**Tracked rescue stretcher carrier: product brief**

**Who and why**
- Mountain and forest rescue teams carry casualties out over rough paths by hand. It takes six people and tires them.
- They want a radio-controlled tracked carrier that brings one casualty out on the team's own spine board, with two helpers walking beside it.

**Must fit**
- Standard spine board: 1,830 x 410 mm, 58 mm high over its runners, 5.2 kg, with hand holes inside its rim.
- A lying adult up to 240 mm deep, in outdoor clothing.

**Load and duty**
- 80 kg casualty when driving; 1,000 N on the board at standstill.
- At least 0.4 m/s, for one hour on a charge.
- Slopes of 10°, including the sharp change at their foot.
- Steps of 50 mm; stones 100 mm high passing under the middle.
- Turns on the spot.

**Loading**
- Two helpers load the casualty where he lies. They don't carry the board, and no part of it is raised more than 250 mm.

**Size and mass**
- At most 1.2 m wide, for paths.
- At most 750 mm high, for the rescue vehicle.
- At most 45 kg without the board, so that the team can lift it in.

**Safety**
- It stops and holds on a 10° slope when the radio is lost, the power fails or a helper beside it strikes a stop button.
- A dead carrier can be pushed by hand.

**Environment**
- Rain, mud and loose stones.
- Worn parts are changed with hand tools.

**Business**
- 50 a year, built to order.
- Middle price: cost counts, but no expensive tooling can be paid back.
- Processes and suppliers are open.

The designer's answer:

**What the brief asks of the structure and drive**

I estimate the carrier at 38 kg without the board and 43 kg with it. Driving, it weighs 123 kg, or 1,207 N. At standstill with 1,000 N on the board it weighs 1,422 N, or 711 N a track. On a 10° slope gravity takes 1,207 x sin 10° = 210 N. Rolling in mud, taken as a tenth of the load square to the slope, adds 119 N. That makes 164 N a track.

**1. The carrier comes to the casualty**

A deck above the tracks would stand over 230 mm up, the height of the belts, plus its own frame. That uses up the 250 mm lift. A low deck between the tracks passes on height, but the board must then be carried in over its end, and cross members under the board take ground clearance.

So the frame is a gantry, open underneath. It drives over the board as it lies on the ground. The lane between the chain covers is 706 mm, which leaves 148 mm on each side of the board. The lowest parts over the body are the screw heads under the control box, 478 mm up. With the board hung, they leave about 262 mm above its deck.

**2. Four slings lift and carry the board**

Rigid latches would need someone to hold the board up while they are closed. Instead, four webbing loops go round the rim and over hooks under the top rails, and are shortened at cam buckles, one end of the board at a time. A quarter of casualty and board is 85.2 x 9.81 / 4 = 209 N; the slings' slant and friction add to the pull.

- The board hangs 2° head up. Its runners clear the ground by 139 mm, and its head end rises about 195 mm in loading.
- Letting the board down loses this setting, so a row of thread across each sling marks where it must stand at the buckle.
- Letting the head end down takes about 306 mm of webbing per loop. The tails hold 410 mm.
- At 1,000 N each sling carries about 340 N. The hook is rated 1.8 kN, the buckle 2.5 kN and the eye bolt 3 kN.
- The slings' lines meet 1,106 mm above the ground, and the loaded board's weight should lie below that point. A casualty strapped on off-centre tilts the board, so it must be levelled at the buckles while it is still just clear of the ground.

**3. A bolted frame of 30 mm slotted aluminium**

About 8 m of profile weighs 7.9 kg. Welded 30 x 30 x 2 steel tube would weigh 14 kg. That is 6 kg more, against some 3 kg of brackets and screws saved, and it needs a jig and painting.

- Top rail: the head eye hangs 240 mm beyond the post's face. 258 N x 240 mm = 62 N m, over a section modulus of about 2.1 cm³, gives 30 MPa.
- Posts: each track stands 94 mm outboard of its posts. 711 N x 94 mm = 67 N m, shared by two posts, gives about 16 MPa. It tries to splay the legs, so the joints have both plates and corner brackets.
- Lower rails take this moment as twist, so they are of the three-slot profile, closed underneath.

**4. Short tracks, with free wheels fore and aft**

The belts bear on 288 mm. Tracks as long as the 714 mm wheelbase would not need outrigger wheels, but they scrub more in a turn. With friction of 0.6, turning costs 1,207 x 0.6 x 0.288 / 4 = 52 N m, or 54 N a track. Long tracks would need 135 N. Turning on the slope, a short track needs 218 N x 76 mm = 17 N m, a long one 23 N m.

Four 160 mm wheels limit pitching. They stand 20 mm clear of the ground, so the belts keep the weight. The carrier rocks 5.4° onto either pair, so the belts still touch in a hollow of up to 10.8°.

**5. The motor lies inside the belt's loop**

The gearmotor is 144 mm long. In line with the sprocket and inboard, it would narrow the lane to 504 mm, 47 mm beside the board. Outboard, it would make the carrier 1,314 mm wide. Lying across the loop it ends flush with the belt's edge, and a 06B chain on 11 and 22 teeth drives the sprocket.

| Each track | Needed | Given |
|---|---|---|
| Climbing 10° | 164 N x 76 mm = 12.5 N m | 0.41 N m x 50 x 0.75 = 15 N m rated |
| Turning on 10° | 17 N m | 25 N m peak |
| Holding on 10° | 105 N x 76 mm = 8 N m | brake 0.5 N m x 50 = 25 N m |

At peak the chain pulls 25 N m / 33.5 mm = 746 N. The 15 mm C45 shaft, counted as a 12 mm core at its keyway, sees 74 MPa in shear.

**6. Hanging a track on a rail**

Two 7075 cross bars line up the side plates and run on through a hanger on each face of the lower rail. The hangers' middles are 36 mm apart and take the roll moment as a couple. If a track stands on one end, one bar takes 937 N and its outer hanger 2.9 kN.

**7. Stones, mud and wear**

An eight-armed acetal star pushes the belt's centre lugs. Pockets under its notches and windows in the discs beside it let stones out. The idler slides 15 mm back to fit a belt and 12 mm on to tension it. It has no recoil spring, so a trapped stone strains the belt. The pull on ply and axle must be worked out before release, and the tensioners sprung if it is too high.

**8. Power and stopping**

- A 25.6 V, 12 Ah pack holds 307 Wh. Climbing without a break takes about 329 N x 0.48 m/s / 0.63 = 250 W, with 0.63 for the losses in motor, gears and chain. The released brakes take 13 W more.
- The control box is sunk between the posts, its lid level with the top rails. On top of the frame it would reach 795 mm.
- Either stop button opens the relay, shuts both drivers and drops both brakes without the processor. Loss of radio drops the relay, but the brakes are fed by the stop loop, so the circuit must still show that they drop with it. Hand levers release the brakes for pushing. One left thrown over keeps its brake off; a switch that then bars driving isn't in the model yet and must be added.
- A button stands on the outer face of each head post. With one alone, a helper on the other side would have to reach across. The two are in series, so a broken wire to either also stops the carrier.

**Making 50 a year**

- Frame: sawn profile, clear anodised; only the top rails are drilled.
- Plates, hangers, tray: laser-cut, bent where needed. Holes that align the tracks are reamed in jigs.
- Shafts, hubs, rollers, sleeves: turned. Star and discs: milled from acetal plate.
- Chain cover: printed nylon, which needs no mould.
- Belt: pressed in a mould round a woven aramid ply, the one part that needs its own mould.
- Bought: board, enclosure, gearmotors, wheels, bearings, chain, brackets, hooks, buckles, battery.

**Cables**

Each motor's power cable and its thin brake and encoder cable leave the box by glands, run along the head cross member and down the head post to sealed plugs, then through a grommet into the track. The power plug carries 13 A, and the driver shuts off at 12 A. Its upper half is taped and tied to the post, and its lower half pulls off. A track unit comes off without opening the box. Each stop button's cable has its own gland and runs along the same cross member.

**Order of assembly**

1. Slide all slot nuts into the rails, build and square the frame, press in the end caps.
2. Fit the box, tray and electronics.
3. Build each track unit on its inner plate: motor, outer hangers, bars, rollers, idler, sprocket, outer plate, chain, cover, belt.
4. Screw the outer hangers to the rail, add sleeves and inner hangers, tension the belt.
5. Fit wheels, both stop buttons and cables; test each button with the tracks raised.
6. Hang the hooks, thread the slings and pull them up to their marks; check that the board hangs 2° head up.

**Check against the brief**

- Board, and 240 mm of body: met, about 262 mm with the slings at their marks.
- 80 kg and 1,000 N: not yet shown. Top rail and posts see 30 and 16 MPa, against a yield of about 170 MPa; the lower rails' twist and the grip of the screws in the slots must be worked out, and the splay of the legs measured.
- Speed: met, 60 rpm x 0.478 m = 0.48 m/s, against 0.4.
- One hour: met by calculation, 307 / 263 = 1.2 h of climbing with a new, warm pack; to be tested in the cold.
- 10° slope: drive and brake meet it, but a turn there takes more than the rated torque, so it must be short; how short is to be worked out from the motor's heating. At its foot the belts keep touching up to 10.8°, a thin margin. I estimate at least 27 mm under the board head uphill. Feet uphill, foot slings 10 mm longer would let the board's end hang 16 mm lower and brush the ground, so they must be pulled up to their marks at every loading. To be tested; if the end touches, the marks must go higher.
- 50 mm step: the belts keep touching up to 714 x sin 5.4° = 67 mm. Pushing the free wheel up is to be tested.
- 100 mm stones: met under the board on level ground, 139 mm. On a 10° slope its uphill end swings lower, with the feet uphill to about 100 mm, which leaves nothing to spare; if tests show less, the slings must be shortened, by at most the 22 mm to spare over the body. At the slope's foot it isn't met: the room under the board's end is well below 100 mm, so the helpers must clear such stones from its way. Beside the belts the side plates are only 31 mm up, and the free wheels 20 mm, so stones must pass in the middle.
- Turning on the spot: met; 115 N x 76 mm = 8.7 N m a track on the level, of 15 N m rated.
- Loading: the lift is met, 195 of 250 mm, with no carrying; the pull at the buckles is to be tested.
- Width: met, 1,088 of 1,200 mm. Height: met, 655 of 750 mm, over the eye bolts.
- Mass: 38 kg estimated, to be weighed.
- Stopping, holding and pushing: provided for, with a stop button in easy reach on each side, but open until the brakes' circuit and the levers' switches are settled; to be tested.
- Rain and mud: IP66 enclosure with an IP65 switch, sealed bearings and plugs, and motors specified to IP65, brake, encoder and release lever included; to be tested. The order limits the motor to 144 mm, since a longer one would stand out past the belt.
- Hand tools: met for belts, rollers and free wheels; the bearings in rollers, idlers and free wheels are pressed in and need a small press, so these parts are stocked as spares with their bearings already in.
- Price: not costed, nor is the belt's mould, the main tooling; both must be before release.

No maker has yet confirmed a sealed motor within 144 mm. That holds up the release.

design.py (build123d, millimetres) builds the pieces and their assembly, and ends with product, the parts list, where each made piece names the folder of its shop programs. Its other words: bodies: what moves as one, the first standing still; joins: how the copies of a body hold; joints: a tree, each at 0 in the pose drawn; stops: copies that meet at the end of a range; couples: gears, screws, belts and cables; rolls: how it runs on the floor; cables: drawn only; order: each copy with the way it comes from, and how far; show: about six seconds of the product at work; along: threaded on before the wire is fixed; slings: cloth or cord fast to two bodies; carries: the load of its use; yearly: how many are made in a year; spec: the ratings, loads, sizes and flows of such a product; drives: what moves each axis; tools: tool points with their payload. Part 1 of 3:

FILE: design.py
"""Tracked rescue stretcher carrier: a slotted aluminium gantry on two track units, with a spine board slung under it."""

from collections import defaultdict
from math import asin, atan, atan2, cos, degrees, hypot, pi, radians, sin, sqrt, tan

from build123d import *


# ---------------------------------------------------------------- gantry
RAIL, RAIL_CORNER_R, RAIL_CORE_D = 30, 2, 6.8  # 30 series profile: 8 mm slots for M6 nuts, core for M8
RAIL_VOID_D, RAIL_VOID_AT = 3.6, 11.7
SLOT_W, SLOT_LIP, SLOT_ROOM, SLOT_WALL, SLOT_DEPTH = 8, 2, 16.5, 5, 9
BLIND_SLOT_W = 15  # the lower rails take the tracks' twist, so they are of the three-slot profile, closed underneath
HALF = RAIL / 2
FRAME_L, FRAME_W, TOP_H, LOW_H, CROSS_H = 750, 800, 640, 240, 515
POST_X = (-205, 85)
SIDE_Y, END_X = FRAME_W / 2 - HALF, FRAME_L / 2 - HALF
TOP_Z, LOW_Z, CROSS_Z = TOP_H - HALF, LOW_H - HALF, CROSS_H - HALF
CROSS_L, POST_L, BOX_RAIL_L = FRAME_W - 2 * RAIL, TOP_H - RAIL - LOW_H, POST_X[1] - POST_X[0] - RAIL
BOX_X, BOX_RAIL_Y = sum(POST_X) / 2, 190
M3_HOLE, M4_HOLE, M5_HOLE, M6_HOLE, M8_HOLE = 3.2, 4.5, 5.5, 6.6, 8.4
JOINT_T, JOINT_EDGE, JOINT_R, PAIR, STEM_AT = 3, 9, 4, 20, 37
GUSSET_LEG, GUSSET_W, GUSSET_RIB, GUSSET_TOE, GUSSET_HOLE_AT, GUSSET_R = 30, 28, 3, 5, 18, 2
GUSSET_TAB, GUSSET_TAB_AT = (5, 7.6, 1.5), 6.5  # a tab under each leg finds the rail's slot
ANGLE_LEG, ANGLE_W = 28, 20
NUT_L, TWIN_NUT_L, NUT_DEPTH, CAP_T = 16, 36, 7, 3
EYE_X = END_X - PAIR  # each eye bolt goes through the top rail and is its corner plate's inner screw

# ---------------------------------------------------------------- outrigger wheels
WHEEL_X, WHEEL_D, WHEEL_W, TYRE_W, TYRE_CROWN_R = 357, 160, 44, 42, 17
WHEEL_CLEAR = 20  # the tyres stand above the ground, so that the belts keep their grip at the foot of a slope
WHEEL_Z = WHEEL_D / 2 + WHEEL_CLEAR
RIM_D, RIM_W, HUB_BOSS_D, HUB_RELIEF_D, HUB_WALL, HUB_RIBS, RIB_T, RIB_W = 120, 40, 28, 19.5, 3, 6, 2.4, 34
PLASTIC_GRIP = 0.08  # how much the bearing seats in plastics are under size
DRAFT = 1  # degrees, on moulded plastics
SLOPE = tan(radians(DRAFT))
FORK_T, FORK_W, FORK_HEAD_W, FORK_GAP = 4, 25, 36, 58
WHEEL_Y = SIDE_Y - HALF + FORK_GAP / 2
B608, B6001, B6002 = (8, 22, 7), (12, 28, 8), (15, 32, 9)  # ISO 15 ball bearings, sealed on both sides: bore, outside, width
RING_D = {B608: 12.5, B6001: 17.1, B6002: 20.4}

# ---------------------------------------------------------------- track units; Y sizes count outward from the centre plane
TRACK_Y, BELT_W, BELT_T, BELT_PITCHES, BELT_ARCH = 479, 130, 6, 18, 50
GROUSER_H, GROUSER_ROOT, GROUSER_TIP, PAD_L, PAD_W, STUD = 11, 8, 4, 11, 11, 8
RIDGE_H, RIDGE_W, RIDGE_FROM = 3, 9, 25
LUG_H, LUG_ROOT, LUG_TIP, LUG_W = 10, 16, 10, 17
CORD_T = 1.2  # the aramid ply in the belt's middle layer, which carries the pull and keeps the pitch
END_R, END_WHEEL_X = 73, 144
AXLE_Z = END_R + BELT_T + GROUSER_H
ARCH_DROP = (END_WHEEL_X**2 - BELT_ARCH**2) / (2 * BELT_ARCH)
ARCH_R = END_R + BELT_ARCH + ARCH_DROP
DISC_T, DISC_BORE, DISC_WINDOW_D, DISC_WINDOW_R, DISC_BOLT_R = 12, 36, 28, 52, 36  # a window beside each notch lets the stones out
STAR_T, STAR_R, STAR_ARMS, STAR_NOTCH, STAR_POCKET_D, STAR_POCKET_R = 20, END_R, 8, (12, 22), 24, 51
STAR_ROOT_R, DISC_BOLT_ANGLE = 58, 180 / STAR_ARMS
SQUARE_W, SQUARE_R, SQUARE_PLAY, SQUARE_LEAD, SQUARE_L = 32, 7, 0.05, 1, STAR_T + DISC_T + 1  # four flats on the hub drive the star by its square bore
STAR_BOLT_HOLE = 7  # the discs' screws pass clear through the star
WHEELS_W = STAR_T + 2 * DISC_T
WHEELS_IN, WHEELS_OUT = TRACK_Y - WHEELS_W / 2, TRACK_Y + WHEELS_W / 2
FLANGE_D, FLANGE_T, HUB_KEYED_L, RELIEF_D, WASHER_T = 88, 10, 45, 23, 1.6
ROLLER_D, ROLLER_WAIST_D, ROAD_X, CARRIER_X = 56, 32, 37, 45
ROAD_Z = AXLE_Z - END_R + ROLLER_D / 2
CARRIER_Z = AXLE_Z - ARCH_DROP + sqrt((ARCH_R - ROLLER_D / 2) ** 2 - CARRIER_X**2)
ROLLERS = [(-ROAD_X, ROAD_Z), (ROAD_X, ROAD_Z), (-CARRIER_X, CARRIER_Z), (CARRIER_X, CARRIER_Z)]
PLATE_T, INNER_Y, OUTER_Y, PLATE_END_X = 4, FRAME_W / 2, TRACK_Y + 30, 168
TENSION_BACK, TENSION_ON = 15, 12  # the idler's travel: run back, it lets the belt's lugs pass over the wheels; run on, it takes up 2% of the belt
CHAIN_BACK, CHAIN_ON = 0.5, 5  # the motor's travel in its slots, which takes up 2% of the chain
AXLE_D, AXLE_SHOULDER_D, PILOT_D, TOMMY_D, TOMMY_AT = B6001[0], 16, 10, 4, 35  # a pilot at each end stands in the side plate
SHAFT_D, SHOULDER_D, SHAFT_SLEEVE_D, MOTOR_SHAFT_D = B6002[0], 18, 19, 12
SLEEVE_PLAY, LASER_PLAY, REAM_PLAY, DRAW = 0.2, 0.2, 0.03, 0.5  # by DRAW a shaft is shorter than what its end screw clamps
KEYS = {SHAFT_D: (5, 3, 2.3), MOTOR_SHAFT_D: (4, 2.5, 1.8)}  # DIN 6885, by shaft: width, depth in the shaft and in the hub
HUB_KEY_L, CHAIN_KEY_L = 40, 25
END_WASHER, AXLE_WASHER, BAR_WASHER = (20, 5.3, 1.5), (18, 6.4, WASHER_T), (24, M8_HOLE, 2)  # outside, bore, thickness
HOUSING_D, HOUSING_FLANGE_D, HOUSING_FLANGE_T, HOUSING_L, HOUSING_BOLT_R = 38, 59, 6, 14, 24.5
SEAT_D, SEAT_DEPTH, SEAT_RELIEF_D, BEARING_FLOAT = B6002[1] + 0.02, 12.5, 27, 1  # a circlip holds the inner bearing, and the outer one floats
CLIP_GROOVE_D, CLIP_GROOVE_W, CLIP_T, CLIP_BORE = 33.7, 1.3, 1.2, 27.5  # DIN 472 for a 32 mm bore
BAR_X, BAR_Z, BAR_D, BAR_PILOT_D, BAR_SLEEVE_D = 88, 167, 22, 18, 24
HANGER_T, HANGER_R, HANGER_X = 6, 18, (-96, 140)  # a hanger on each face of the lower rail
RAIL_INSIDE_Y = SIDE_Y - HALF
BAR_FROM = RAIL_INSIDE_Y - HANGER_T + DRAW
TUG_W, TUG_T, TUG_TAIL, TUG_NOSE, TUG_DEPTH, JACK_AT, JACK_L = 20, 4, 10, 8, 8, 2.6, 40
TUG_REACH = PLATE_END_X - END_WHEEL_X + TENSION_BACK + 1
CHAIN_PITCH, CHAIN_ROLLER_D, CHAIN_INNER_W, CHAIN_W, CHAIN_H = 9.525, 6.35, 5.72, 11, 8.2  # ISO 606 06B-1
CHAIN_LINKS, PINION_TEETH, WHEEL_TEETH, CHAIN_CENTRES = 46, 11, 22, 139.5
TOOTH_W, TOOTH_SEAT_R, TOOTH_H, TOOTH_RELIEF = 5.2, 3.25, 3.2, (1.2, 4.5)  # ISO 606: each side of a tooth is eased toward its tip
CHAIN_HUBS = {PINION_TEETH: (22, MOTOR_SHAFT_D), WHEEL_TEETH: (26, SHAFT_D)}  # outside and shaft
CHAIN_Y, CHAIN_HUB_L, CHAIN_HUB_OUT = 384.5, 30, 7
CHAIN_HUB_Y = CHAIN_Y + CHAIN_HUB_OUT - CHAIN_HUB_L
MOTOR_Z = 115
MOTOR_X = sqrt(CHAIN_CENTRES**2 - (MOTOR_Z - AXLE_Z) ** 2) - END_WHEEL_X
CHAIN_SLOPE = degrees(asin((MOTOR_Z - AXLE_Z) / CHAIN_CENTRES))
GEARHEAD_D, GEARHEAD_L, CAN_D, CAN_L, TAIL_D, TAIL_L = 60, 50, 90, 66, 70, 28
MOTOR_PILOT_D, MOTOR_SHOULDER_D, MOTOR_BOLT_R = 28, 15, 26  # the gearhead's face: four M5 on a 52 circle, set clear of the chain's runs
MOTOR_TERMINALS, TERMINAL_BOX = (37, 36), (14, 22)  # how far their box lies from the axis and from the face; its sides
LEVER_AT, LEVER_R, LEVER_W, LEVER_T, LEVER_THROW = 132, 55, 8, 8, 40  # the brake's hand release
GEARHEAD_RATIO, MOTOR_RPM, MOTOR_PEAK_A, PACK_VOLTS = 25, 3000, 11, 25.6
COVER_R, COVER_H, COVER_WALL, COVER_EAR_T = (43.5, 39), 43, 2.5, 4
COVER_EARS = [(25, 49), (25, -49), (115, 46), (115, -46)]
GROMMET_AT, GROMMET_HOLE_D, GROMMET_BORE = (46, 120), 16, 12
INNER_HOUSING_Y, OUTER_HOUSING_Y = INNER_Y + HOUSING_FLANGE_T, OUTER_Y - HOUSING_FLANGE_T
INNER_BEARING_Y = INNER_HOUSING_Y - SEAT_DEPTH + B6002[2]  # the faces of the two drive bearings that look at each other
OUTER_BEARING_Y = OUTER_HOUSING_Y + SEAT_DEPTH - B6002[2] - BEARING_FLOAT
DRIVE_HUB_Y = WHEELS_IN - FLANGE_T
SHAFT_FROM, SHAFT_TO = CHAIN_HUB_Y + DRAW, OUTER_BEARING_Y + B6002[2] - DRAW
SHAFT_KEYS = [(SHAFT_FROM + CHAIN_HUB_L / 2, CHAIN_KEY_L), (DRIVE_HUB_Y + HUB_KEYED_L / 2, HUB_KEY_L)]
EYE_DROP, EYE_R, EYE_WIRE, EYE_BASE, EYE_SHANK = 19, 14, 8, (25, 6), 50
SLEEVES = {  # outside, bore, length
    "Fork spacer": (12, M6_HOLE, FORK_GAP - RAIL),
    "Eye spacer": (28, M8_HOLE, 5),  # spreads the eye's side load over the whole face of the rail
    "Wheel collar": (12, B608[0] + SLEEVE_PLAY, (FORK_GAP - WHEEL_W) / 2),
    "Wheel sleeve": (12, B608[0] + SLEEVE_PLAY, WHEEL_W - 2 * B608[2]),
    "Bearing sleeve": (AXLE_SHOULDER_D, AXLE_D + SLEEVE_PLAY, WHEELS_W - 2 * B6001[2]),
    "Axle collar": (AXLE_SHOULDER_D, AXLE_D + SLEEVE_PLAY, OUTER_Y - WHEELS_OUT),
    "Hub sleeve": (SHAFT_SLEEVE_D, SHAFT_D + SLEEVE_PLAY, OUTER_BEARING_Y - DRIVE_HUB_Y - HUB_KEYED_L),
    "Chain wheel collar": (SHAFT_SLEEVE_D, SHAFT_D + SLEEVE_PLAY, INNER_BEARING_Y - B6002[2] - CHAIN_Y - CHAIN_HUB_OUT),
    "Hanger sleeve": (BAR_SLEEVE_D, BAR_PILOT_D + SLEEVE_PLAY, INNER_Y - PLATE_T - RAIL_INSIDE_Y),
}

# ---------------------------------------------------------------- control box, a stock enclosure; its origin is the middle of the floor's underside
BOX_L, BOX_W, BOX_H, BOX_SPLIT, BOX_WALL, BOX_R, BOX_FOOT_H = 232, 340, 150, 118, 3, 9, 5
BOX_RIM, BOX_BAND_H, LID_BAND_H = 7, 15, 9
GASKET_AT, GASKET_W, GASKET_T, TONGUE_W, TONGUE_H, GROOVE_H = 1.5, 5, 4, 4, 3.2, 5
LID_GAP, PAST_CENTRE = 0.8, 1.5  # the lid rests on its gasket, squeezed by 35%; its ledges reach past the latches' pins
PIVOT_OUT, PIN_D, PIN_L, KNUCKLE_R, KNUCKLE_W, LUG_T, FITTING_Y = 7, 4, 45, 5, 36, 4.2, 125
LATCH_X, LATCH_Z, LATCH_HOOK, LATCH_OPEN = BOX_L / 2 + BOX_RIM + PIVOT_OUT, 106, 12, 75
FOOT_X, FOOT_Y, FOOT_INSERT, TRAY_INSERT = 100, 120, (6, 9.5), (5, 8)  # M5 and M4 inserts in blind holes: across, long
BOX_FEET, TRAY_SCREWS = ([(i * FOOT_X, k * y) for i in (-1, 1) for k in (-1, 1)] for y in (FOOT_Y, 150))
BEARER_W, BEARER_T = 30, 4
TRAY_L, TRAY_W, TRAY_T, TRAY_Z, TRAY_LIP, TRAY_LIP_W = 216, 322, 2, 12, 14, 200
BATTERY, BATTERY_X = (76, 276, 80), -68  # 8S2P of 32700 cells
STRAP_T, STRAP_W, STRAP_FOOT, STRAP_SCREW_Y = 1.5, 20, 18, 150
CUSHION_L, CUSHION_SQUEEZED = 240, 2.7  # foam between the battery and its strap
PCB_L, PCB_W, PCB_T, PCB_R, PCB_HOLE_AT, STANDOFF_L = 64, 100, 1.6, 3, (27.5, 45.5), 10
PCB_X, DRIVER_Y = 16, 105
DRIVER_PLUGS = {"supply": (25, -32), "motor": (25, 0), "dump": (25, 14), "tail": (26, 31), "control": (-27, 0)}
CONTROLLER_PLUGS = {"supply": (25, -20), "stop": (25, -6), "coil": (25, 8), "radio": (26, 23), "near": (4, -44), "far": (4, 44)}
TERMINAL_PITCH, TERMINAL_H, HEADER_H = 5.08, 10.2, 5.7
CONTACTOR_AT, FUSE_AT, CHARGE_FUSE_AT, RECEIVER_AT, FUSE_SCREW = (78, 40), (78, -45), (99, 76), (80, 0), 28
DUMP_AT, DUMP_BODY, DUMP_HOLE_AT, DUMP_LEAD, DUMP_FOOT_T = (76, 118), (15, 50, 16), (10.7, 19.85), 36, 2  # the 50 W braking resistors
CLINCH_HOLE, STANDOFF_HOLE = 5.4, 4.2
WALL_Z, GLAND_Z, GLAND_Y, STOP_GLAND_Y = 78, 57, (135, 100), (0, -30)  # head wall fittings; the last two are for the left and right stop buttons
GLANDS = [(y, GLAND_Z) for y in STOP_GLAND_Y] + [(k * y, GLAND_Z) for y in GLAND_Y for k in (-1, 1)]
SWITCH_Y, JACK_Y, SWITCH_D, JACK_D, GLAND_D = -55, 55, 12, 8, 16
STOP_Z, STOP_BOX, STOP_LUG_AT, STOP_GLAND = 450, (60, 60, 45), 49, (21, 22, 12)  # the stop stations, on the outsides of the head posts
BOX_Z = CROSS_H - RAIL + BOX_FOOT_H

# ---------------------------------------------------------------- spine board, as sold for ambulances; its origin is the foot end, in the deck's middle plane
BOARD_L, BOARD_W, BOARD_FOOT, BOARD_TILT = 1830, 410, (-1019, 168), 1.97  # as it hangs with the slings at their marks
GRIP, GRIP_Z, GRIP_R = 36, 4, 15  # the rim: its thickness, height and edge radius
WAVE, WAVE_DEPTH, WAVE_R, FIRST_WAIST, WAISTS = 284, 20, 240, 232, 5
BOARD_CORNER_R, END_DIP, END_DIP_R = 88, 15, 200
DECK_T, DECK_EDGE_R, DECK_Y = 22, 8, 119
HAND_HOLE, HEAD_HOLE_L, PIN_HOLE, INNER_SLOT, INNER_SLOT_Y, CENTRE_SLOT = (144, 62), 190, (86, 36), (100, 22), 78, (135, 32)
CORNER_HOLE = [(58, 68, 24), (148, 60, -58), (140, 145, 24), (106, 99, 80)]
RUNNER_Y, RUNNER_W, RUNNER_DEPTH, RUNNER_R, RUNNER_FROM, FLARE = 104, 26, 36, 10, 200, 2
BOARD_PIN_D, BOARD_PIN_Z, BOARD_PIN_FROM, HEAD_PIN_X = 8, 2, 108, 1555
PEAK_Y = BOARD_W / 2 - GRIP / 2
WAIST_X = [FIRST_WAIST + k * WAVE for k in range(WAISTS)]
PEAK_X = [x + WAVE / 2 for x in WAIST_X]
BOARD_PINS = [(x, PEAK_Y - WAVE_DEPTH) for x in WAIST_X] + [(HEAD_PIN_X, PEAK_Y)]
WEB_T, SLING_W, BODY_STRAP_W, BODY_STRAP_X = 1.5, 25, 50, [x - 15 for x in PEAK_X]
WRAP_Y, WRAP_R = PEAK_Y - 1.7, 20.6
LAYER, FOLD_R, TAPE_T = WEB_T + 0.1, 2.5, 1
TUCK_FROM, LEG_TUCK, BODY_TUCK = 30, 70, 110  # the slack of an empty strap lies in a fold on each side, which lets out 190 or 350 mm in all
HOOK_TAPE, LOOP_TAPE = (TUCK_FROM, 140), (45, WRAP_Y)  # from and to, across the board
HOOK_L, HOOK_R, HOOK_WIRE, HOOK_SEAT = 62, 10, 7, 8
SWAY_CENTRE = (-5, 0, 1106)  # where the slings' lines meet, seen from the side: over the middle of the loaded board's weight
SLING_TWIST, BUCKLE_UP, BUCKLE_BAR_D, BUCKLE_BAR_AT = 18, 80, 4, 10
DEAD_END, STITCH_L, MARK_UP, TAIL_UP, TAIL_DOWN, KEEPER_UP = 57, 35, 19, 150, 260, 120  # the tails let the board down to the ground, with 100 mm to spare
SLINGS = {"Foot sling": (-EYE_X, (418, 180, 0), 24), "Head sling": (EYE_X, (1599, 185, 1), 27)}  # eye; middle of the loop round the rim; its radius
PLUG_Z, PLUG, TIE_Z, TIE_W, TIE_T = 401, (21, 18, 67), (412, 300), 4.8, 1.2
TAIL_Y, TAIL_PLUG_Z, TAIL_PLUG_D, TAIL_PLUG_L = SIDE_Y - 10.5, 315, 8, 36  # the brake and encoder cable on the post, and its plug

ON_FLOOR = (Align.CENTER, Align.CENTER, Align.MIN)
HANGING = (Align.CENTER, Align.CENTER, Align.MAX)
X, Y, Z = Vector(1, 0, 0), Vector(0, 1, 0), Vector(0, 0, 1)
BOARD = Pos(BOARD_FOOT[0], 0, BOARD_FOOT[1]) * Rot(0, -BOARD_TILT, 0)
BOX = Pos(BOX_X, 0, BOX_Z)


# ================================================================ outlines
def polar(r, angle, centre=(0, 0)):
    return (centre[0] + r * cos(radians(angle)), centre[1] + r * sin(radians(angle)))


def runs(circles, closed=True):
    """The straight runs (start, end, heading) of a line drawn taut round circles (x, y, r); r > 0 turns left."""
    out = []
    for (x0, y0, r0), (x1, y1, r1) in zip(circles, circles[1:] + circles[:1] * closed):
        heading = degrees(atan2(y1 - y0, x1 - x0) + asin((r0 - r1) / hypot(x1 - x0, y1 - y0)))
        out.append((polar(r0, heading - 90, (x0, y0)), polar(r1, heading - 90, (x1, y1)), heading))
    return out


def turn(before, after, r):
    """The angle through which the line turns on a circle, from one heading to the next."""
    return (after - before) % 360 if r > 0 else -((before - after) % 360)


def taut(circles, closed=True, grow=0):
    """The edges of that line, moved to its right by grow."""
    lines, edges = runs(circles, closed), []
    for k, (start, end, heading) in enumerate(lines):
        start, end = polar(grow, heading - 90, start), polar(grow, heading - 90, end)
        edges.append(Edge.make_line(start, end))
        if closed or k + 1 < len(lines):
            x, y, r = circles[(k + 1) % len(circles)]
            angle = turn(heading, lines[(k + 1) % len(lines)][2], r)
            edges.append(Edge.make_three_point_arc(end, *(polar(r + grow, heading - 90 + angle * f, (x, y)) for f in (0.5, 1))))
    return edges


def wrapped(circles, grow=0):
    """The face inside a closed taut line."""
    return Face(Wire(taut(circles, True, grow)))


def strip(circles, thickness):
    """The side view of a strip whose middle follows an open taut line."""
    right, left = taut(circles, False, thickness / 2), taut(circles, False, -thickness / 2)
    ends = [Edge.make_line(right[0] @ 0, left[0] @ 0), Edge.make_line(right[-1] @ 1, left[-1] @ 1)]
    face = Face(Wire(right + left + ends))
    return face if face.normal_at().Z > 0 else -face


# ================================================================ gantry
def rail_section(slots):
    """With three slots, the side toward -Y is closed."""
    with BuildSketch() as section:
        RectangleRounded(RAIL, RAIL, RAIL_CORNER_R)
        side = [(HALF + 1, SLOT_W / 2), (HALF - SLOT_LIP, SLOT_W / 2), (HALF - SLOT_LIP, SLOT_ROOM / 2), (HALF - SLOT_WALL, SLOT_ROOM / 2), (HALF - SLOT_DEPTH, SLOT_W / 2)]
        with PolarLocations(0, slots, 0, 90 * slots):
            Polygon(*side, *[(x, -y) for x, y in reversed(side)], align=None, mode=Mode.SUBTRACT)
        if slots == 3:
            blind = [(BLIND_SLOT_W / 2, SLOT_LIP - HALF), (BLIND_SLOT_W / 2, SLOT_WALL - HALF), (SLOT_W / 2, SLOT_DEPTH - HALF - 0.5)]
            Polygon(*blind, *[(-x, y) for x, y in reversed(blind)], align=None, mode=Mode.SUBTRACT)
        Circle(RAIL_CORE_D / 2, mode=Mode.SUBTRACT)
        with GridLocations(2 * RAIL_VOID_AT, 2 * RAIL_VOID_AT, 2, 2):
            Circle(RAIL_VOID_D / 2, mode=Mode.SUBTRACT)
    return section.sketch


def rail(length, slots=4):
    section = rail_section(slots)
    with BuildPart() as part:
        extrude(section, amount=length / 2, both=True)
    return part.part


def make_long_rail():
    return rail(FRAME_L, slots=3)


def make_top_rail():
    blank = rail(FRAME_L)
    with BuildPart() as part:
        add(blank)
        with Locations([Location((0, HALF, k * EYE_X), (-90, 0, 0)) for k in (-1, 1)]):
            Hole(M8_HOLE / 2)
    return part.part


def make_cross_rail():
    return rail(CROSS_L)


def make_post():
    return rail(POST_L)


def make_box_rail():
    return rail(BOX_RAIL_L)


def joint_plate(bar_at, eye=False):
    """Two screws go into the rail that runs through, along X, and two into the rail that butts on it, along Y."""
    with BuildPart() as part:
        with BuildSketch() as blank:
            with Locations((bar_at, 0)):
                Rectangle(PAIR + 2 * JOINT_EDGE, 2 * JOINT_EDGE)
            Rectangle(2 * JOINT_EDGE, STEM_AT + PAIR / 2 + JOINT_EDGE, align=(Align.CENTER, Align.MIN))
            fillet(blank.vertices(), JOINT_R)
            with Locations([(bar_at + k * PAIR / 2, 0) for k in (-1, 1)] + [(0, STEM_AT + k * PAIR / 2) for k in (-1, 1)]):
                Circle(M6_HOLE / 2, mode=Mode.SUBTRACT)
            if eye:
                with Locations((PAIR, 0)):
                    Circle(M8_HOLE / 2, mode=Mode.SUBTRACT)
        extrude(amount=JOINT_T / 2, both=True)
    return part.part


def make_tee_plate():
    return joint_plate(0)


def make_corner_plate():
    return joint_plate(PAIR / 2, eye=True)


def make_gusset():
    legs = [Location((0, 0, 0)), Plane((0, 0, 0), (0, 0, 1), (1, 0, 0)).location]
    with BuildPart() as part:
        with BuildSketch(Plane.XZ):
            Polygon((0, 0), (GUSSET_LEG, 0), (GUSSET_LEG, GUSSET_TOE), (GUSSET_TOE, GUSSET_LEG), (0, GUSSET_LEG), align=None)
        extrude(amount=GUSSET_W / 2, both=True)
        with BuildSketch(Plane.XY.offset(JOINT_T)):
            with Locations((JOINT_T + GUSSET_LEG, 0)):
                RectangleRounded(2 * GUSSET_LEG, GUSSET_W - 2 * GUSSET_RIB, GUSSET_R)
        extrude(amount=GUSSET_LEG, mode=Mode.SUBTRACT)
        with Locations([leg * Pos(GUSSET_HOLE_AT, 0, JOINT_T) for leg in legs]):
            Hole(M6_HOLE / 2, JOINT_T)
        with Locations([leg * Pos(GUSSET_TAB_AT, 0) for leg in legs]):
            Box(*GUSSET_TAB, align=HANGING)
    return part.part


ANGLE_PATH = [(ANGLE_LEG, JOINT_T / 2, 0), (2 * JOINT_T, 2 * JOINT_T, -1.5 * JOINT_T), (JOINT_T / 2, ANGLE_LEG, 0)]


def make_corner_angle():
    with BuildPart() as part:
        extrude(Plane.XZ * strip(ANGLE_PATH, JOINT_T), amount=ANGLE_W / 2, both=True)
        with Locations((GUSSET_HOLE_AT, 0, JOINT_T), Location((JOINT_T, 0, GUSSET_HOLE_AT), (0, 90, 0))):
            Hole(M6_HOLE / 2, JOINT_T)
    return part.part


def make_end_cap():
    with BuildPart() as part:
        with BuildSketch():
            RectangleRounded(RAIL, RAIL, RAIL_CORNER_R)
        extrude(amount=CAP_T)
        chamfer(part.edges().group_by(Axis.Z)[-1], 0.6)
        Cylinder(RAIL_CORE_D / 2 + 0.04, 8, align=HANGING)
    return part.part


def make_slot_nut(length=NUT_L, holes=(0,), ball_at=5.5):
    """Lies along X under the rail's face, z = 0. Its spring ball presses on the slot's floor and keeps it where it is put."""
    side = [(SLOT_W / 2 - 0.2, -0.6), (SLOT_W / 2 - 0.2, -SLOT_LIP), (7.5, -SLOT_LIP), (7.5, -4.8), (5.4, -NUT_DEPTH)]
    with BuildPart() as part:
        with BuildSketch(Plane.YZ):
            Polygon(*side, *[(-y, z) for y, z in reversed(side)], align=None)
        extrude(amount=length / 2, both=True)
        with Locations([(x, 0) for x in holes]):
            Hole(6 / 2)
        with Locations((ball_at, 0, -NUT_DEPTH)):
            Sphere(SLOT_DEPTH - NUT_DEPTH)
    return part.part


# ================================================================ outrigger wheels
def make_fork_strap():
    """Its origin is the axle."""
    with BuildPart() as part:
        with BuildSketch() as blank:
            with Locations((0, LOW_Z - WHEEL_Z)):
                Rectangle(FORK_HEAD_W, 2 * JOINT_EDGE)
            Rectangle(FORK_W, LOW_Z - WHEEL_Z, align=(Align.CENTER, Align.MIN))
            fillet(blank.vertices().filter_by(lambda v: v.Y > 0), 2.5)
            Circle(FORK_W / 2)
            Circle((B608[0] + 0.4) / 2, mode=Mode.SUBTRACT)
            with Locations([(k * PAIR / 2, LOW_Z - WHEEL_Z) for k in (-1, 1)]):
                Circle(M6_HOLE / 2, mode=Mode.SUBTRACT)
        extrude(amount=FORK_T)
    return part.part


def make_sleeve(name):
    outside, bore, length = SLEEVES[name]
    with BuildPart() as part:
        Cylinder(outside / 2, length, align=ON_FLOOR)
        Hole(bore / 2)
    return part.part


def seat_side(bearing, relief, width):
    """Half the section of a bore with a bearing seat at each end, from the top face down; each seat has a lead-in."""
    r, top, floor = (bearing[1] - PLASTIC_GRIP) / 2, width / 2, width / 2 - bearing[2]
    upper = [(r + 0.5, top), (r, top - 0.5), (r, floor), (relief / 2, floor)]
    return upper + [(x, -z) for x, z in reversed(upper)]


def mirrored(upper):
    """A half section that is alike at both ends, from the bottom face up."""
    return [(x, -z) for x, z in upper] + upper[::-1]


def make_wheel_hub():
    rim, boss, inside, lean = RIM_D / 2, HUB_BOSS_D / 2, RIM_D / 2 - HUB_WALL, SLOPE * RIM_W / 2
    with BuildPart() as part:
        with BuildSketch(Plane.XZ):
            outside = [(boss, WHEEL_W / 2), (boss + lean, HUB_WALL / 2), (inside - lean, HUB_WALL / 2), (inside, RIM_W / 2), (rim, RIM_W / 2)]
            Polygon(*seat_side(B608, HUB_RELIEF_D, WHEEL_W), *mirrored(outside), align=None)
        revolve(axis=Axis.Z)
        with BuildSketch():
            with PolarLocations((boss + inside) / 2, HUB_RIBS):
                Rectangle(inside - boss + 2, RIB_T)
        extrude(amount=RIB_W / 2, both=True, taper=DRAFT)
    return part.part


def make_tyre():
    with BuildPart() as part:
        with BuildSketch(Plane.XZ) as section:
            with Locations((RIM_D / 2, 0)):
                Rectangle((WHEEL_D - RIM_D) / 2, TYRE_W, align=(Align.MIN, Align.CENTER))
            fillet(section.vertices().group_by(Axis.X)[-1], TYRE_CROWN_R)
        revolve(axis=Axis.Z)
    return part.part


# ================================================================ track units
ARCH_ANGLE = degrees(atan(END_WHEEL_X / ARCH_DROP))
BELT_ARCS = [  # centre, inside radius, first and last angle, from the drive wheel's far point over the top; the ground run lies between the last two
    ((-END_WHEEL_X, 0), END_R, 180, 90 + ARCH_ANGLE),
    ((0, -ARCH_DROP), ARCH_R, 90 + ARCH_ANGLE, 90 - ARCH_ANGLE),
    ((END_WHEEL_X, 0), END_R, 90 - ARCH_ANGLE, -90),
    ((-END_WHEEL_X, 0), END_R, -90, -180),
]


def belt_line(out):
    """The belt's loop, so far outside its running face."""
    arcs = [Edge.make_three_point_arc(*(polar(r + out, angle, centre) for angle in (a, (a + b) / 2, b))) for centre, r, a, b in BELT_ARCS]
    return Wire(arcs[:3] + [Edge.make_line(arcs[2] @ 1, arcs[3] @ 0), arcs[3]])


def belt_stations(count, shift=0):
    """Places at even steps round the belt's middle layer: X along the belt, Y out of the loop."""
    line, out = belt_line(BELT_T / 2), []
    for k in range(count):
        point, way = line @ ((k + shift) / count), line % ((k + shift) / count)
        out.append(Location(point, degrees(atan2(way.Y, way.X))))
    return out


def trapezium(root, tip, start, height):
    return [(-root / 2, 0), (root / 2, 0), (root / 2, start), (tip / 2, start + height), (-tip / 2, start + height), (-root / 2, start)]


def belt_rubber():
    face, grousers, pitches = BELT_T / 2, belt_stations(2 * BELT_PITCHES, 0.5), belt_stations(BELT_PITCHES)
    with BuildPart() as part:
        with BuildSketch():
            add(Face(belt_line(BELT_T), [belt_line(RIDGE_H)]))
            with Locations([place * Pos(0, face - 1) for place in grousers]):
                Polygon(*trapezium(GROUSER_ROOT, GROUSER_TIP, 1, GROUSER_H), align=None)
            with Locations([place * Pos(0, RIDGE_H - face + 1) * Rot(0, 0, 180) for place in pitches]):  # ridges that stiffen the edges
                Polygon(*trapezium(RIDGE_W, RIDGE_W / 2, 1, RIDGE_H - 0.3), align=None)
        extrude(amount=BELT_W / 2, both=True)
        extrude(Face(belt_line(RIDGE_H + 1), [belt_line(0)]), amount=RIDGE_FROM, both=True)  # the wheels run on this band
        with BuildSketch(Plane.XY.offset(BELT_W / 2 - PAD_W), Plane.XY.offset(-BELT_W / 2)):  # a pad at each end of a grouser
            with Locations([place * Pos(PAD_L / 2 - GROUSER_TIP / 2 + 0.5, face - 1) for place in grousers]):
                Polygon(*trapezium(PAD_L + 1, PAD_L, 1, GROUSER_H - 0.5), align=None)
        extrude(amount=PAD_W)
        with BuildSketch():  # a stud between each two grousers
            with Locations(belt_stations(2 * BELT_PITCHES)):
                Polygon(*trapezium(STUD, STUD - 2, face, GROUSER_H - 2), align=None)
        extrude(amount=STUD / 2, both=True)
        with BuildSketch():  # drive and guide lugs
            with Locations([place * Rot(0, 0, 180) for place in pitches]):
                Polygon(*trapezium(LUG_ROOT, LUG_TIP, face, LUG_H), align=None)
        extrude(amount=LUG_W / 2, both=True)
    return part.part


def make_belt_cord():
    ply = Face(belt_line((BELT_T + CORD_T) / 2), [belt_line((BELT_T - CORD_T) / 2)])
    with BuildPart() as part:
        extrude(ply, amount=RIDGE_FROM, both=True)
    return part.part


def make_track_belt():
    rubber, cord = belt_rubber(), make_belt_cord()
    with BuildPart() as part:
        add(rubber)
        add(cord, mode=Mode.SUBTRACT)
    return part.part


def on_chain_line(along, across):
    return polar(across, CHAIN_SLOPE + 90, polar(along, CHAIN_SLOPE, (-END_WHEEL_X, AXLE_Z)))


PLATE_HEAD = [  # both side plates, from the road rollers round the idler's end to the carrier rollers
    (ROAD_X, ROAD_Z, 14), (88, 52, -20), (PLATE_END_X - 5, AXLE_Z - 13, 5), (PLATE_END_X - 5, AXLE_Z + 13, 5), (130, 128, -20), (BAR_X, BAR_Z, 16), (CARRIER_X, CARRIER_Z, 14), (-CARRIER_X, CARRIER_Z, 14), (-BAR_X, BAR_Z, 16),
]
OUTER_WINDOWS = [(-88, 112, 30), (80, 112, 36)]
INNER_WINDOWS = [(88, 112, 30), (12, 58, 24)]
COVER_SCREWS = [on_chain_line(*ear) for ear in COVER_EARS]
BARS = [(-BAR_X, BAR_Z), (BAR_X, BAR_Z)]
MOTOR_SCREWS = [polar(MOTOR_BOLT_R, CHAIN_SLOPE + 90 * k, (MOTOR_X, MOTOR_Z)) for k in range(4)]


def side_plate(outline, holes, motor_slots):
    """Drawn as it stands in the carrier: X along it, Y the height above the ground. The cross bars' reamed holes set both plates in line."""
    with BuildPart() as part:
        with BuildSketch():
            add(wrapped(outline))
            with Locations(ROLLERS):
                Circle((PILOT_D + LASER_PLAY) / 2, mode=Mode.SUBTRACT)
            with Locations(BARS):
                Circle(BAR_PILOT_D / 2, mode=Mode.SUBTRACT)
            with Locations((END_WHEEL_X + (TENSION_ON - TENSION_BACK) / 2, AXLE_Z)):
                SlotCenterToCenter(TENSION_ON + TENSION_BACK, PILOT_D + LASER_PLAY, mode=Mode.SUBTRACT)
            with Locations((-END_WHEEL_X, AXLE_Z)):
                Circle((HOUSING_D + LASER_PLAY) / 2, mode=Mode.SUBTRACT)
                with PolarLocations(HOUSING_BOLT_R, 3):
                    Circle(M4_HOLE / 2, mode=Mode.SUBTRACT)
            for x, z, d in holes:
                with Locations((x, z)):
                    Circle(d / 2, mode=Mode.SUBTRACT)
            for x, z, d in motor_slots:
                with Locations(polar((CHAIN_ON - CHAIN_BACK) / 2, CHAIN_SLOPE, (x, z))):
                    SlotCenterToCenter(CHAIN_ON + CHAIN_BACK, d, rotation=CHAIN_SLOPE, mode=Mode.SUBTRACT)
        extrude(amount=PLATE_T)
    return part.part


def make_inner_plate():
    outline = PLATE_HEAD + [(-END_WHEEL_X, AXLE_Z, COVER_R[0] + 4), (*COVER_SCREWS[1], 12), (-ROAD_X, ROAD_Z, 14)]
    motor = [(MOTOR_X, MOTOR_Z, MOTOR_PILOT_D + LASER_PLAY)] + [(*at, M5_HOLE) for at in MOTOR_SCREWS]
    return side_plate(outline, [(*at, 4) for at in COVER_SCREWS] + [(*GROMMET_AT, GROMMET_HOLE_D)] + INNER_WINDOWS, motor)


def make_outer_plate():
    outline = PLATE_HEAD + [(-132, 143, -20), (-END_WHEEL_X, AXLE_Z, 32), (-90, 48, -20), (-ROAD_X, ROAD_Z, 14)]
    return side_plate(outline, OUTER_WINDOWS, [(MOTOR_X, MOTOR_Z, CAN_D + 2)])


def hanger(bar_x, rail_x):
    with BuildPart() as part:
        with BuildSketch():
            add(wrapped([(bar_x, BAR_Z, HANGER_R), (rail_x + PAIR / 2, LOW_Z, HALF), (rail_x - PAIR / 2, LOW_Z, HALF)]))
            with Locations((bar_x, BAR_Z)):
                Circle(BAR_PILOT_D / 2, mode=Mode.SUBTRACT)
            with Locations([(rail_x + k * PAIR / 2, LOW_Z) for k in (-1, 1)]):
                Circle(M6_HOLE / 2, mode=Mode.SUBTRACT)
        extrude(amount=HANGER_T)
    return part.part


def make_foot_hanger():
    return hanger(-BAR_X, HANGER_X[0])


def make_head_hanger():
    return hanger(BAR_X, HANGER_X[1])


TAPPED = {5: (4.2, 14, 19), 6: (5, 15, 20), 8: (6.8, 20, 26)}  # thread: tap drill, thread depth, drilled depth


def tapped_ends(thread, length):
    """Half the section of a tapped hole in each end of a shaft, from the top down."""
    drill, depth, drilled = TAPPED[thread]
    lower = [(0, drilled + 0.3 * drill), (drill / 2, drilled), (drill / 2, depth), (thread / 2, depth), (thread / 2, 0)]
    return [(r, length - z) for r, z in reversed(lower)] + lower


def stepped(steps):
    """Half the outside of a shaft from z = 0 up, through steps (diameter, end), with a lead-in at each end."""
    points, start = [], 0
    for d, end in steps:
        points += [(d / 2, start), (d / 2, end)]
        start = end
    (first, _), (last, length) = points[0], points[-1]
    return [(first - 0.5, 0), (first, 0.5), *points[1:-1], (last, length - 0.5), (last - 0.5, length)]


def steps_from(start, *steps):
    return [(d, end - start) for d, end in steps]


AXLE_FROM, PILOTS_TO = INNER_Y - PLATE_T + DRAW, OUTER_Y + PLATE_T - DRAW
BAR_STEPS = steps_from(BAR_FROM, (BAR_PILOT_D - REAM_PLAY, INNER_Y + HANGER_T), (BAR_D, OUTER_Y), (BAR_PILOT_D - REAM_PLAY, PILOTS_TO))
AXLE_STEPS = steps_from(AXLE_FROM, (PILOT_D, INNER_Y), (AXLE_SHOULDER_D, WHEELS_IN), (AXLE_D, OUTER_Y - DRAW), (PILOT_D, PILOTS_TO))
SHAFT_STEPS = steps_from(SHAFT_FROM, (SHAFT_D, INNER_BEARING_Y), (SHOULDER_D, DRIVE_HUB_Y), (SHAFT_D, SHAFT_TO))


def shaft(steps, thread, keys=(), tommy=False):
    width, depth, _ = KEYS[SHAFT_D]
    with BuildPart() as part:
        with BuildSketch(Plane.XZ):
            Polygon(*stepped(steps), *tapped_ends(thread, steps[-1][1]), align=None)
        revolve(axis=Axis.Z)
        for y, length in keys:
            with BuildSketch(Plane.YZ.offset(SHAFT_D / 2 - depth)):
                with Locations((0, y - SHAFT_FROM)):
                    SlotOverall(length, width, rotation=90)
            extrude(amount=width, mode=Mode.SUBTRACT)
        if tommy:  # a pin in this hole holds the axle while its screws are tightened
            with Locations(Location((0, 0, TOMMY_AT), (0, 90, 0))):
                Hole(TOMMY_D / 2)
    return part.part


def make_cross_bar():
    return shaft(BAR_STEPS, 8)


def make_axle():
    return shaft(AXLE_STEPS, 6, tommy=True)


def make_drive_shaft():
    return shaft(SHAFT_STEPS, 5, SHAFT_KEYS)


def make_roller():
    r = ROLLER_D / 2
    with BuildPart() as part:
        with BuildSketch(Plane.XZ):
            outside = [(r - 1, WHEELS_W / 2), (r, WHEELS_W / 2 - 1), (r, STAR_T / 2), (ROLLER_WAIST_D / 2, STAR_T / 2)]
            Polygon(*seat_side(B6001, RELIEF_D, WHEELS_W), *mirrored(outside), align=None)
        revolve(axis=Axis.Z)
    return part.part


SPIGOT_D, SPIGOT_FLATS = DISC_BORE - 0.1, SQUARE_W - SQUARE_PLAY


def make_idler_hub():
    with BuildPart() as part:
        with BuildSketch(Plane.XZ):
            outside = [(SPIGOT_D / 2 - 0.5, WHEELS_W / 2), (SPIGOT_D / 2, WHEELS_W / 2 - 0.5), (SPIGOT_D / 2, STAR_T / 2), (FLANGE_D / 2, STAR_T / 2)]
            Polygon(*seat_side(B6001, RELIEF_D, WHEELS_W), *mirrored(outside), align=None)
        revolve(axis=Axis.Z)
        with PolarLocations(DISC_BOLT_R, 4, DISC_BOLT_ANGLE):
            Hole(M6_HOLE / 2)
    return part.part


HUB_PLAY = 0.02


def keyed_bore(shaft_d):
    width, _, depth = KEYS[shaft_d]
    with BuildSketch() as bore:
        Circle((shaft_d + HUB_PLAY) / 2)
        Rectangle(shaft_d / 2 + depth, width, align=(Align.MIN, Align.CENTER))
    return bore.sketch


def make_drive_hub():
    length, bore = FLANGE_T + WHEELS_W, keyed_bore(SHAFT_D)
    with BuildPart() as part:
        Cylinder(FLANGE_D / 2, FLANGE_T, align=ON_FLOOR)
        Cylinder(SPIGOT_D / 2, length, align=ON_FLOOR)
        with BuildSketch(Plane.XY.offset(length)):
            Circle(FLANGE_D / 2)
            Rectangle(SPIGOT_FLATS, SPIGOT_FLATS, mode=Mode.SUBTRACT)
        extrude(amount=-SQUARE_L, mode=Mode.SUBTRACT)
        chamfer(part.edges().group_by(Axis.Z)[-1], SQUARE_LEAD)
        extrude(bore, amount=length, mode=Mode.SUBTRACT)
        with Locations((0, 0, length)):
            Hole(RELIEF_D / 2, length - HUB_KEYED_L)
        with PolarLocations(DISC_BOLT_R, 4, DISC_BOLT_ANGLE):
            Hole(6 / 2)
    return part.part


def make_running_disc():
    with BuildPart() as part:
        Cylinder(END_R, DISC_T, align=ON_FLOOR)
        Hole(DISC_BORE / 2)
        with PolarLocations(DISC_WINDOW_R, STAR_ARMS):
            Hole(DISC_WINDOW_D / 2)
        with PolarLocations(DISC_BOLT_R, 4, DISC_BOLT_ANGLE):
            Hole(M6_HOLE / 2)
    return part.part


def make_drive_star():
    """Under each notch lies a pocket, from which stones and mud leave by the discs' windows."""
    root, mouth = STAR_NOTCH
    with BuildPart() as part:
        with BuildSketch():
            Circle(STAR_R)
            with PolarLocations(0, STAR_ARMS):
                Polygon((STAR_ROOT_R, -root / 2), (STAR_R, -mouth / 2), (STAR_R, mouth / 2), (STAR_ROOT_R, root / 2), align=None, mode=Mode.SUBTRACT)
            with PolarLocations(STAR_POCKET_R, STAR_ARMS):
                Circle(STAR_POCKET_D / 2, mode=Mode.SUBTRACT)
            RectangleRounded(SQUARE_W, SQUARE_W, SQUARE_R, mode=Mode.SUBTRACT)
        extrude(amount=STAR_T)
        with PolarLocations(DISC_BOLT_R, 4, DISC_BOLT_ANGLE):
            Hole(STAR_BOLT_HOLE / 2)
    return part.part


CLIP_TO = SEAT_DEPTH - B6002[2]


def make_bearing_housing():
    seat, groove, clip_from = SEAT_D / 2, CLIP_GROOVE_D / 2, CLIP_TO - CLIP_GROOVE_W
    with BuildPart() as part:
        with BuildSketch(Plane.XZ):
            outside = [(HOUSING_FLANGE_D / 2, 0), (HOUSING_FLANGE_D / 2, HOUSING_FLANGE_T), (HOUSING_D / 2, HOUSING_FLANGE_T), (HOUSING_D / 2, HOUSING_L - 0.5), (HOUSING_D / 2 - 0.5, HOUSING_L)]
            inside = [(SEAT_RELIEF_D / 2, HOUSING_L), (SEAT_RELIEF_D / 2, SEAT_DEPTH), (seat, SEAT_DEPTH), (seat, CLIP_TO), (groove, CLIP_TO), (groove, clip_from), (seat, clip_from), (seat, 0.5), (seat + 0.5, 0)]
            Polygon(*outside, *inside, align=None)
        revolve(axis=Axis.Z)
        with PolarLocations(HOUSING_BOLT_R, 3):
            Hole(4 / 2)
    return part.part


def make_circlip():
    with BuildPart() as part:
        with BuildSketch():
            Circle(CLIP_GROOVE_D / 2)
            Circle(CLIP_BORE / 2, mode=Mode.SUBTRACT)
            Rectangle(CLIP_GROOVE_D, 8, align=(Align.MIN, Align.CENTER), mode=Mode.SUBTRACT)
        extrude(amount=CLIP_T)
    return part.part


def make_tensioner():
    """Its origin is the axle screw, on the side plate's outer face; the nose reaches round the plate's end."""
    with BuildPart() as part:
        with BuildSketch(Plane.XZ):
            Polygon((-TUG_TAIL, 0), (TUG_REACH, 0), (TUG_REACH, -TUG_DEPTH), (TUG_REACH + TUG_NOSE, -TUG_DEPTH), (TUG_REACH + TUG_NOSE, TUG_T), (-TUG_TAIL, TUG_T), align=None)
        extrude(amount=TUG_W / 2, both=True)
        Hole(M6_HOLE / 2)
        with Locations(Location((TUG_REACH + TUG_NOSE, 0, -JACK_AT), (0, 90, 0))):
            Hole(5 / 2, TUG_NOSE)
    return part.part


def pitch_r(teeth):
    return CHAIN_PITCH / 2 / sin(pi / teeth)


def tooth_outline(teeth):
    """A roller seat lies on +X; each flank is the path of a roller that swings about its neighbour."""
    step, edges = 360 / teeth, []
    flank, chord = CHAIN_PITCH - TOOTH_SEAT_R, 90 + 180 / teeth
    swing = degrees(asin(TOOTH_H / flank))
    for k in range(teeth):
        here, there, way = polar(pitch_r(teeth), k * step), polar(pitch_r(teeth), (k + 1) * step), k * step + chord
        rise = [polar(flank, way + 180 + swing * f, there) for f in (0, 0.5, 1)]
        fall = [polar(flank, way - swing * f, here) for f in (1, 0.5, 0)]
        seat = [polar(TOOTH_SEAT_R, angle, here) for angle in (k * step - chord, k * step + 180, way)]
        edges += [Edge.make_three_point_arc(*seat), Edge.make_three_point_arc(*rise), Edge.make_line(rise[-1], fall[0]), Edge.make_three_point_arc(*fall)]
    return Face(Wire(edges))


def sprocket_side(teeth):
    """One side of the toothed disc as it is turned, from the hub outward: (radius, distance from the teeth's plane)."""
    tip, (ease, depth) = pitch_r(teeth) * cos(pi / teeth) + TOOTH_H, TOOTH_RELIEF
    return [(CHAIN_HUBS[teeth][0] / 2, TOOTH_W / 2), (tip - depth, TOOTH_W / 2), (tip + depth / 4, TOOTH_W / 2 - 1.25 * ease)]


def chain_sprocket(teeth):
    """Its origin lies in the teeth's plane."""
    hub, shaft_d = CHAIN_HUBS[teeth]
    bore, ends = keyed_bore(shaft_d), (CHAIN_HUB_OUT, CHAIN_HUB_OUT - CHAIN_HUB_L)
    with BuildPart() as part:
        with BuildSketch(Plane.XZ):
            Polygon((0, ends[1]), (hub / 2, ends[1]), *mirrored(sprocket_side(teeth)), (hub / 2, ends[0]), (0, ends[0]), align=None)
        revolve(axis=Axis.Z)
        extrude(tooth_outline(teeth), amount=CHAIN_HUB_L, both=True, mode=Mode.INTERSECT)
        extrude(bore, amount=CHAIN_HUB_L, both=True, mode=Mode.SUBTRACT)
    return part.part


def make_pinion():
    return chain_sprocket(PINION_TEETH)


def make_chain_wheel():
    return chain_sprocket(WHEEL_TEETH)


CHAIN_CIRCLES = [(-END_WHEEL_X, AXLE_Z, pitch_r(WHEEL_TEETH)), (MOTOR_X, MOTOR_Z, pitch_r(PINION_TEETH))]


def chain_rollers():
    """The rollers' centres, and the angle of one that lies on the pinion."""
    (low_a, low_b, low), (high_a, high_b, high) = runs(CHAIN_CIRCLES)
    big, small = 360 / WHEEL_TEETH, 360 / PINION_TEETH
    on_wheel, on_pinion = turn(high, low, 1) / big, turn(low, high, 1) / small
    on_run, first = (CHAIN_LINKS - on_wheel - on_pinion) / 2, (180 - (high - 90)) % big / big
    points = []
    for k in range(CHAIN_LINKS):
        at = first + k
        if at < on_wheel:
            points.append(polar(CHAIN_CIRCLES[0][2], high - 90 + at * big, CHAIN_CIRCLES[0][:2]))
        elif (at := at - on_wheel) < on_run:
            points.append(Vector(low_a) + (Vector(low_b) - Vector(low_a)) * (at / on_run))
        elif (at := at - on_run) < on_pinion:
            points.append(polar(CHAIN_CIRCLES[1][2], phase := low - 90 + at * small, CHAIN_CIRCLES[1][:2]))
        else:
            points.append(Vector(high_a) + (Vector(high_b) - Vector(high_a)) * ((at - on_pinion) / on_run))
    return points, phase


def make_chain():
    band = wrapped(CHAIN_CIRCLES, CHAIN_H / 2) - wrapped(CHAIN_CIRCLES, -CHAIN_H / 2)
    with BuildPart() as part:  # the link plates are drawn as two bands
        extrude(band, amount=CHAIN_W / 2, both=True)
        extrude(band, amount=CHAIN_INNER_W / 2, both=True, mode=Mode.SUBTRACT)
        with Locations(chain_rollers()[0]):
            Cylinder(CHAIN_ROLLER_D / 2, CHAIN_INNER_W)
    return part.part

def make_chain_cover():
    circles = [(0, 0, COVER_R[0]), (CHAIN_CENTRES, 0, COVER_R[1])]
    with BuildPart() as part:
        extrude(wrapped(circles), amount=COVER_H)
        fillet(part.edges().group_by(Axis.Z)[-1], 4)
        with BuildSketch():
            with Locations([(u, w - 4 * w / abs(w)) for u, w in COVER_EARS]):
                SlotCenterToCenter(8, 12, rotation=90)
        extrude(amount=COVER_EAR_T)
        extrude(wrapped(circles, -COVER_WALL), amount=COVER_H - COVER_WALL, mode=Mode.SUBTRACT)
        with Locations(COVER_EARS):
            Hole(M4_HOLE / 2)
    return part.part


MOTOR_SHOULDER = INNER_Y - CHAIN_Y - CHAIN_HUB_OUT


def make_gearmotor():
    """From its mounting face, z = 0: planetary gearhead, motor with its terminal box, then brake and encoder under one cap. Its seals are left undrawn"""
    throw = wrapped([(0, 0, LEVER_W / 2), *[(*polar(LEVER_R, k * LEVER_THROW / 2), LEVER_W / 2) for k in (-1, 1)]])
    with BuildPart() as part:
        Cylinder(GEARHEAD_D / 2, GEARHEAD_L, align=ON_FLOOR)
        with Locations((0, 0, GEARHEAD_L)):
            Cylinder(CAN_D / 2, CAN_L, align=ON_FLOOR)
            Cylinder(TAIL_D / 2, CAN_L + TAIL_L, align=ON_FLOOR)
        fillet(part.edges().group_by(Axis.Z)[-1], 2)
        Cylinder(MOTOR_PILOT_D / 2, 3, align=HANGING)
        with Locations((MOTOR_TERMINALS[0], 0, MOTOR_TERMINALS[1])):
            Box(*TERMINAL_BOX, GEARHEAD_L - MOTOR_TERMINALS[1], align=ON_FLOOR)
        with Locations((0, 0, -3)):
            Cylinder(MOTOR_SHOULDER_D / 2 + 0.03, 28, align=ON_FLOOR, mode=Mode.SUBTRACT)
        with PolarLocations(MOTOR_BOLT_R, 4):
            Cylinder(5 / 2, 12, align=ON_FLOOR, mode=Mode.SUBTRACT)
        extrude(Pos(0, 0, LEVER_AT) * throw, amount=LEVER_T, dir=Z, mode=Mode.SUBTRACT)
    return part.part


def make_brake_lever():
    """Thrown over, it holds the brake off, so that the carrier can be pushed without power. It is reached from the track's open side."""
    with BuildPart() as part:
        with BuildSketch(Plane.XY.offset(LEVER_AT + 0.05)):
            with Locations(((LEVER_R - LEVER_W / 2) / 2, 0)):
                SlotOverall(LEVER_R + LEVER_W / 2 - 0.1, LEVER_W - 0.1)
        extrude(amount=LEVER_T - 0.1)
    return part.part


def make_gearmotor_shaft():
    end, (width, depth, _) = SHAFT_FROM - INNER_Y, KEYS[MOTOR_SHAFT_D]
    with BuildPart() as part:
        with Locations((0, 0, -MOTOR_SHOULDER)):
            Cylinder(MOTOR_SHOULDER_D / 2, 25 + MOTOR_SHOULDER, align=ON_FLOOR)
        with Locations((0, 0, end)):
            Cylinder(MOTOR_SHAFT_D / 2, -end, align=ON_FLOOR)
        with BuildSketch(Plane.YZ.offset(MOTOR_SHAFT_D / 2 - depth)):
            with Locations((0, SHAFT_KEYS[0][0] - INNER_Y)):
                SlotOverall(CHAIN_KEY_L, width, rotation=90)
        extrude(amount=width)
        with Locations((0, 0, end)):
            Cylinder(5 / 2, 14, align=ON_FLOOR, mode=Mode.SUBTRACT)
    return part.part


def make_key(length):
    width, depth, _ = KEYS[SHAFT_D]
    with BuildPart() as part:
        with BuildSketch(Plane.YZ.offset(SHAFT_D / 2 - depth)):
            SlotOverall(length, width, rotation=90)
        extrude(amount=width)
    return part.part


def make_grommet():
    with BuildPart() as part:
        Cylinder(GROMMET_HOLE_D / 2 + 0.9, PLATE_T + 4)
        Cylinder(GROMMET_HOLE_D, PLATE_T, mode=Mode.SUBTRACT)
        Cylinder(GROMMET_HOLE_D / 2, PLATE_T)
        Hole(GROMMET_BORE / 2)
    return part.part


# ================================================================ control box
def box_outline(grow):
    """The box in plan, so far outside its walls."""
    x, y = BOX_L / 2 - BOX_R, BOX_W / 2 - BOX_R
    return wrapped([(x, y, BOX_R), (-x, y, BOX_R), (-x, -y, BOX_R), (x, -y, BOX_R)], grow)


def box_ring(middle, width):
    return box_outline(middle + width / 2) - box_outline(middle - width / 2)


def drafted(grow, z, height):
    """The box's outline at that height, drawn up or down and narrowing."""
    return extrude(Pos(0, 0, z) * box_outline(grow), abs(height), Z * height, taper=DRAFT, mode=Mode.PRIVATE)


def across_box(y):
    """A sketch plane across the latch pins."""
    return Plane.XZ.offset(-y)


def lugs(side_view, places, parting, thickness=LUG_T):
    """Ribs of that side view across the pins, thickest on the mould's parting."""
    with BuildPart() as part:
        for y in places:
            extrude(across_box(y) * side_view, amount=LUG_T, both=True)
        with BuildSketch(Plane.YZ):
            with Locations([(y, parting) for y in places]):
                Polygon(*[(k * (thickness / 2 - SLOPE * abs(z)), k * z) for k in (1, -1) for z in (-30, 0, 30)], align=None)
        extrude(amount=BOX_L, both=True, mode=Mode.INTERSECT)
    return part.part


BOX_PARTING, RIM_X, SKIRT_T, BOSS_D = BOX_SPLIT - BOX_BAND_H, BOX_L / 2 + BOX_RIM, 2.5, 12.5
BOX_PINS = [(k * LATCH_X, LATCH_Z) for k in (-1, 1)]
WALL_HOLES = [(*at, GLAND_D) for at in GLANDS] + [(SWITCH_Y, WALL_Z, SWITCH_D), (JACK_Y, WALL_Z, JACK_D)]
PANEL_PLAY, LATCH_HOLE, INSERT_ROOM = 0.5, PIN_D + 0.3, 1


def wall_place(y, z):
    """On the outside of the head wall, with Z out of it."""
    return Plane((BOX_L / 2 - SLOPE * (BOX_SPLIT - z), y, z), Y, (1, 0, -SLOPE)).location


def box_lugs():
    """Two lugs for each pin, and between them a rib that ties the skirt to the wall; the open latch rests on this rib."""
    root, top, places = BOX_L / 2 - 2, BOX_SPLIT - BOX_WALL + 0.5, (-FITTING_Y, FITTING_Y)
    rib = Face(Wire.make_polygon([(root, top), (root, BOX_PARTING - 14), (RIM_X - 0.17, BOX_PARTING - 9), (RIM_X, BOX_PARTING), (RIM_X - 1, top)]))
    reach = LATCH_X + KNUCKLE_R + SLOPE * (LATCH_Z - BOX_PARTING)
    side = wrapped([(LATCH_X, LATCH_Z, KNUCKLE_R), (RIM_X - 1, top - 1, 0.5), (RIM_X - 1.5, BOX_PARTING - 3, 0.5), (reach - 1, BOX_PARTING, 1)])
    pairs = [y + k * (KNUCKLE_W + LUG_T) / 2 for y in places for k in (-1, 1)]
    return [Rot(0, 0, angle) * ribs for ribs in (lugs(side, pairs, BOX_PARTING), lugs(rib, places, top, RIB_T)) for angle in (0, 180)]
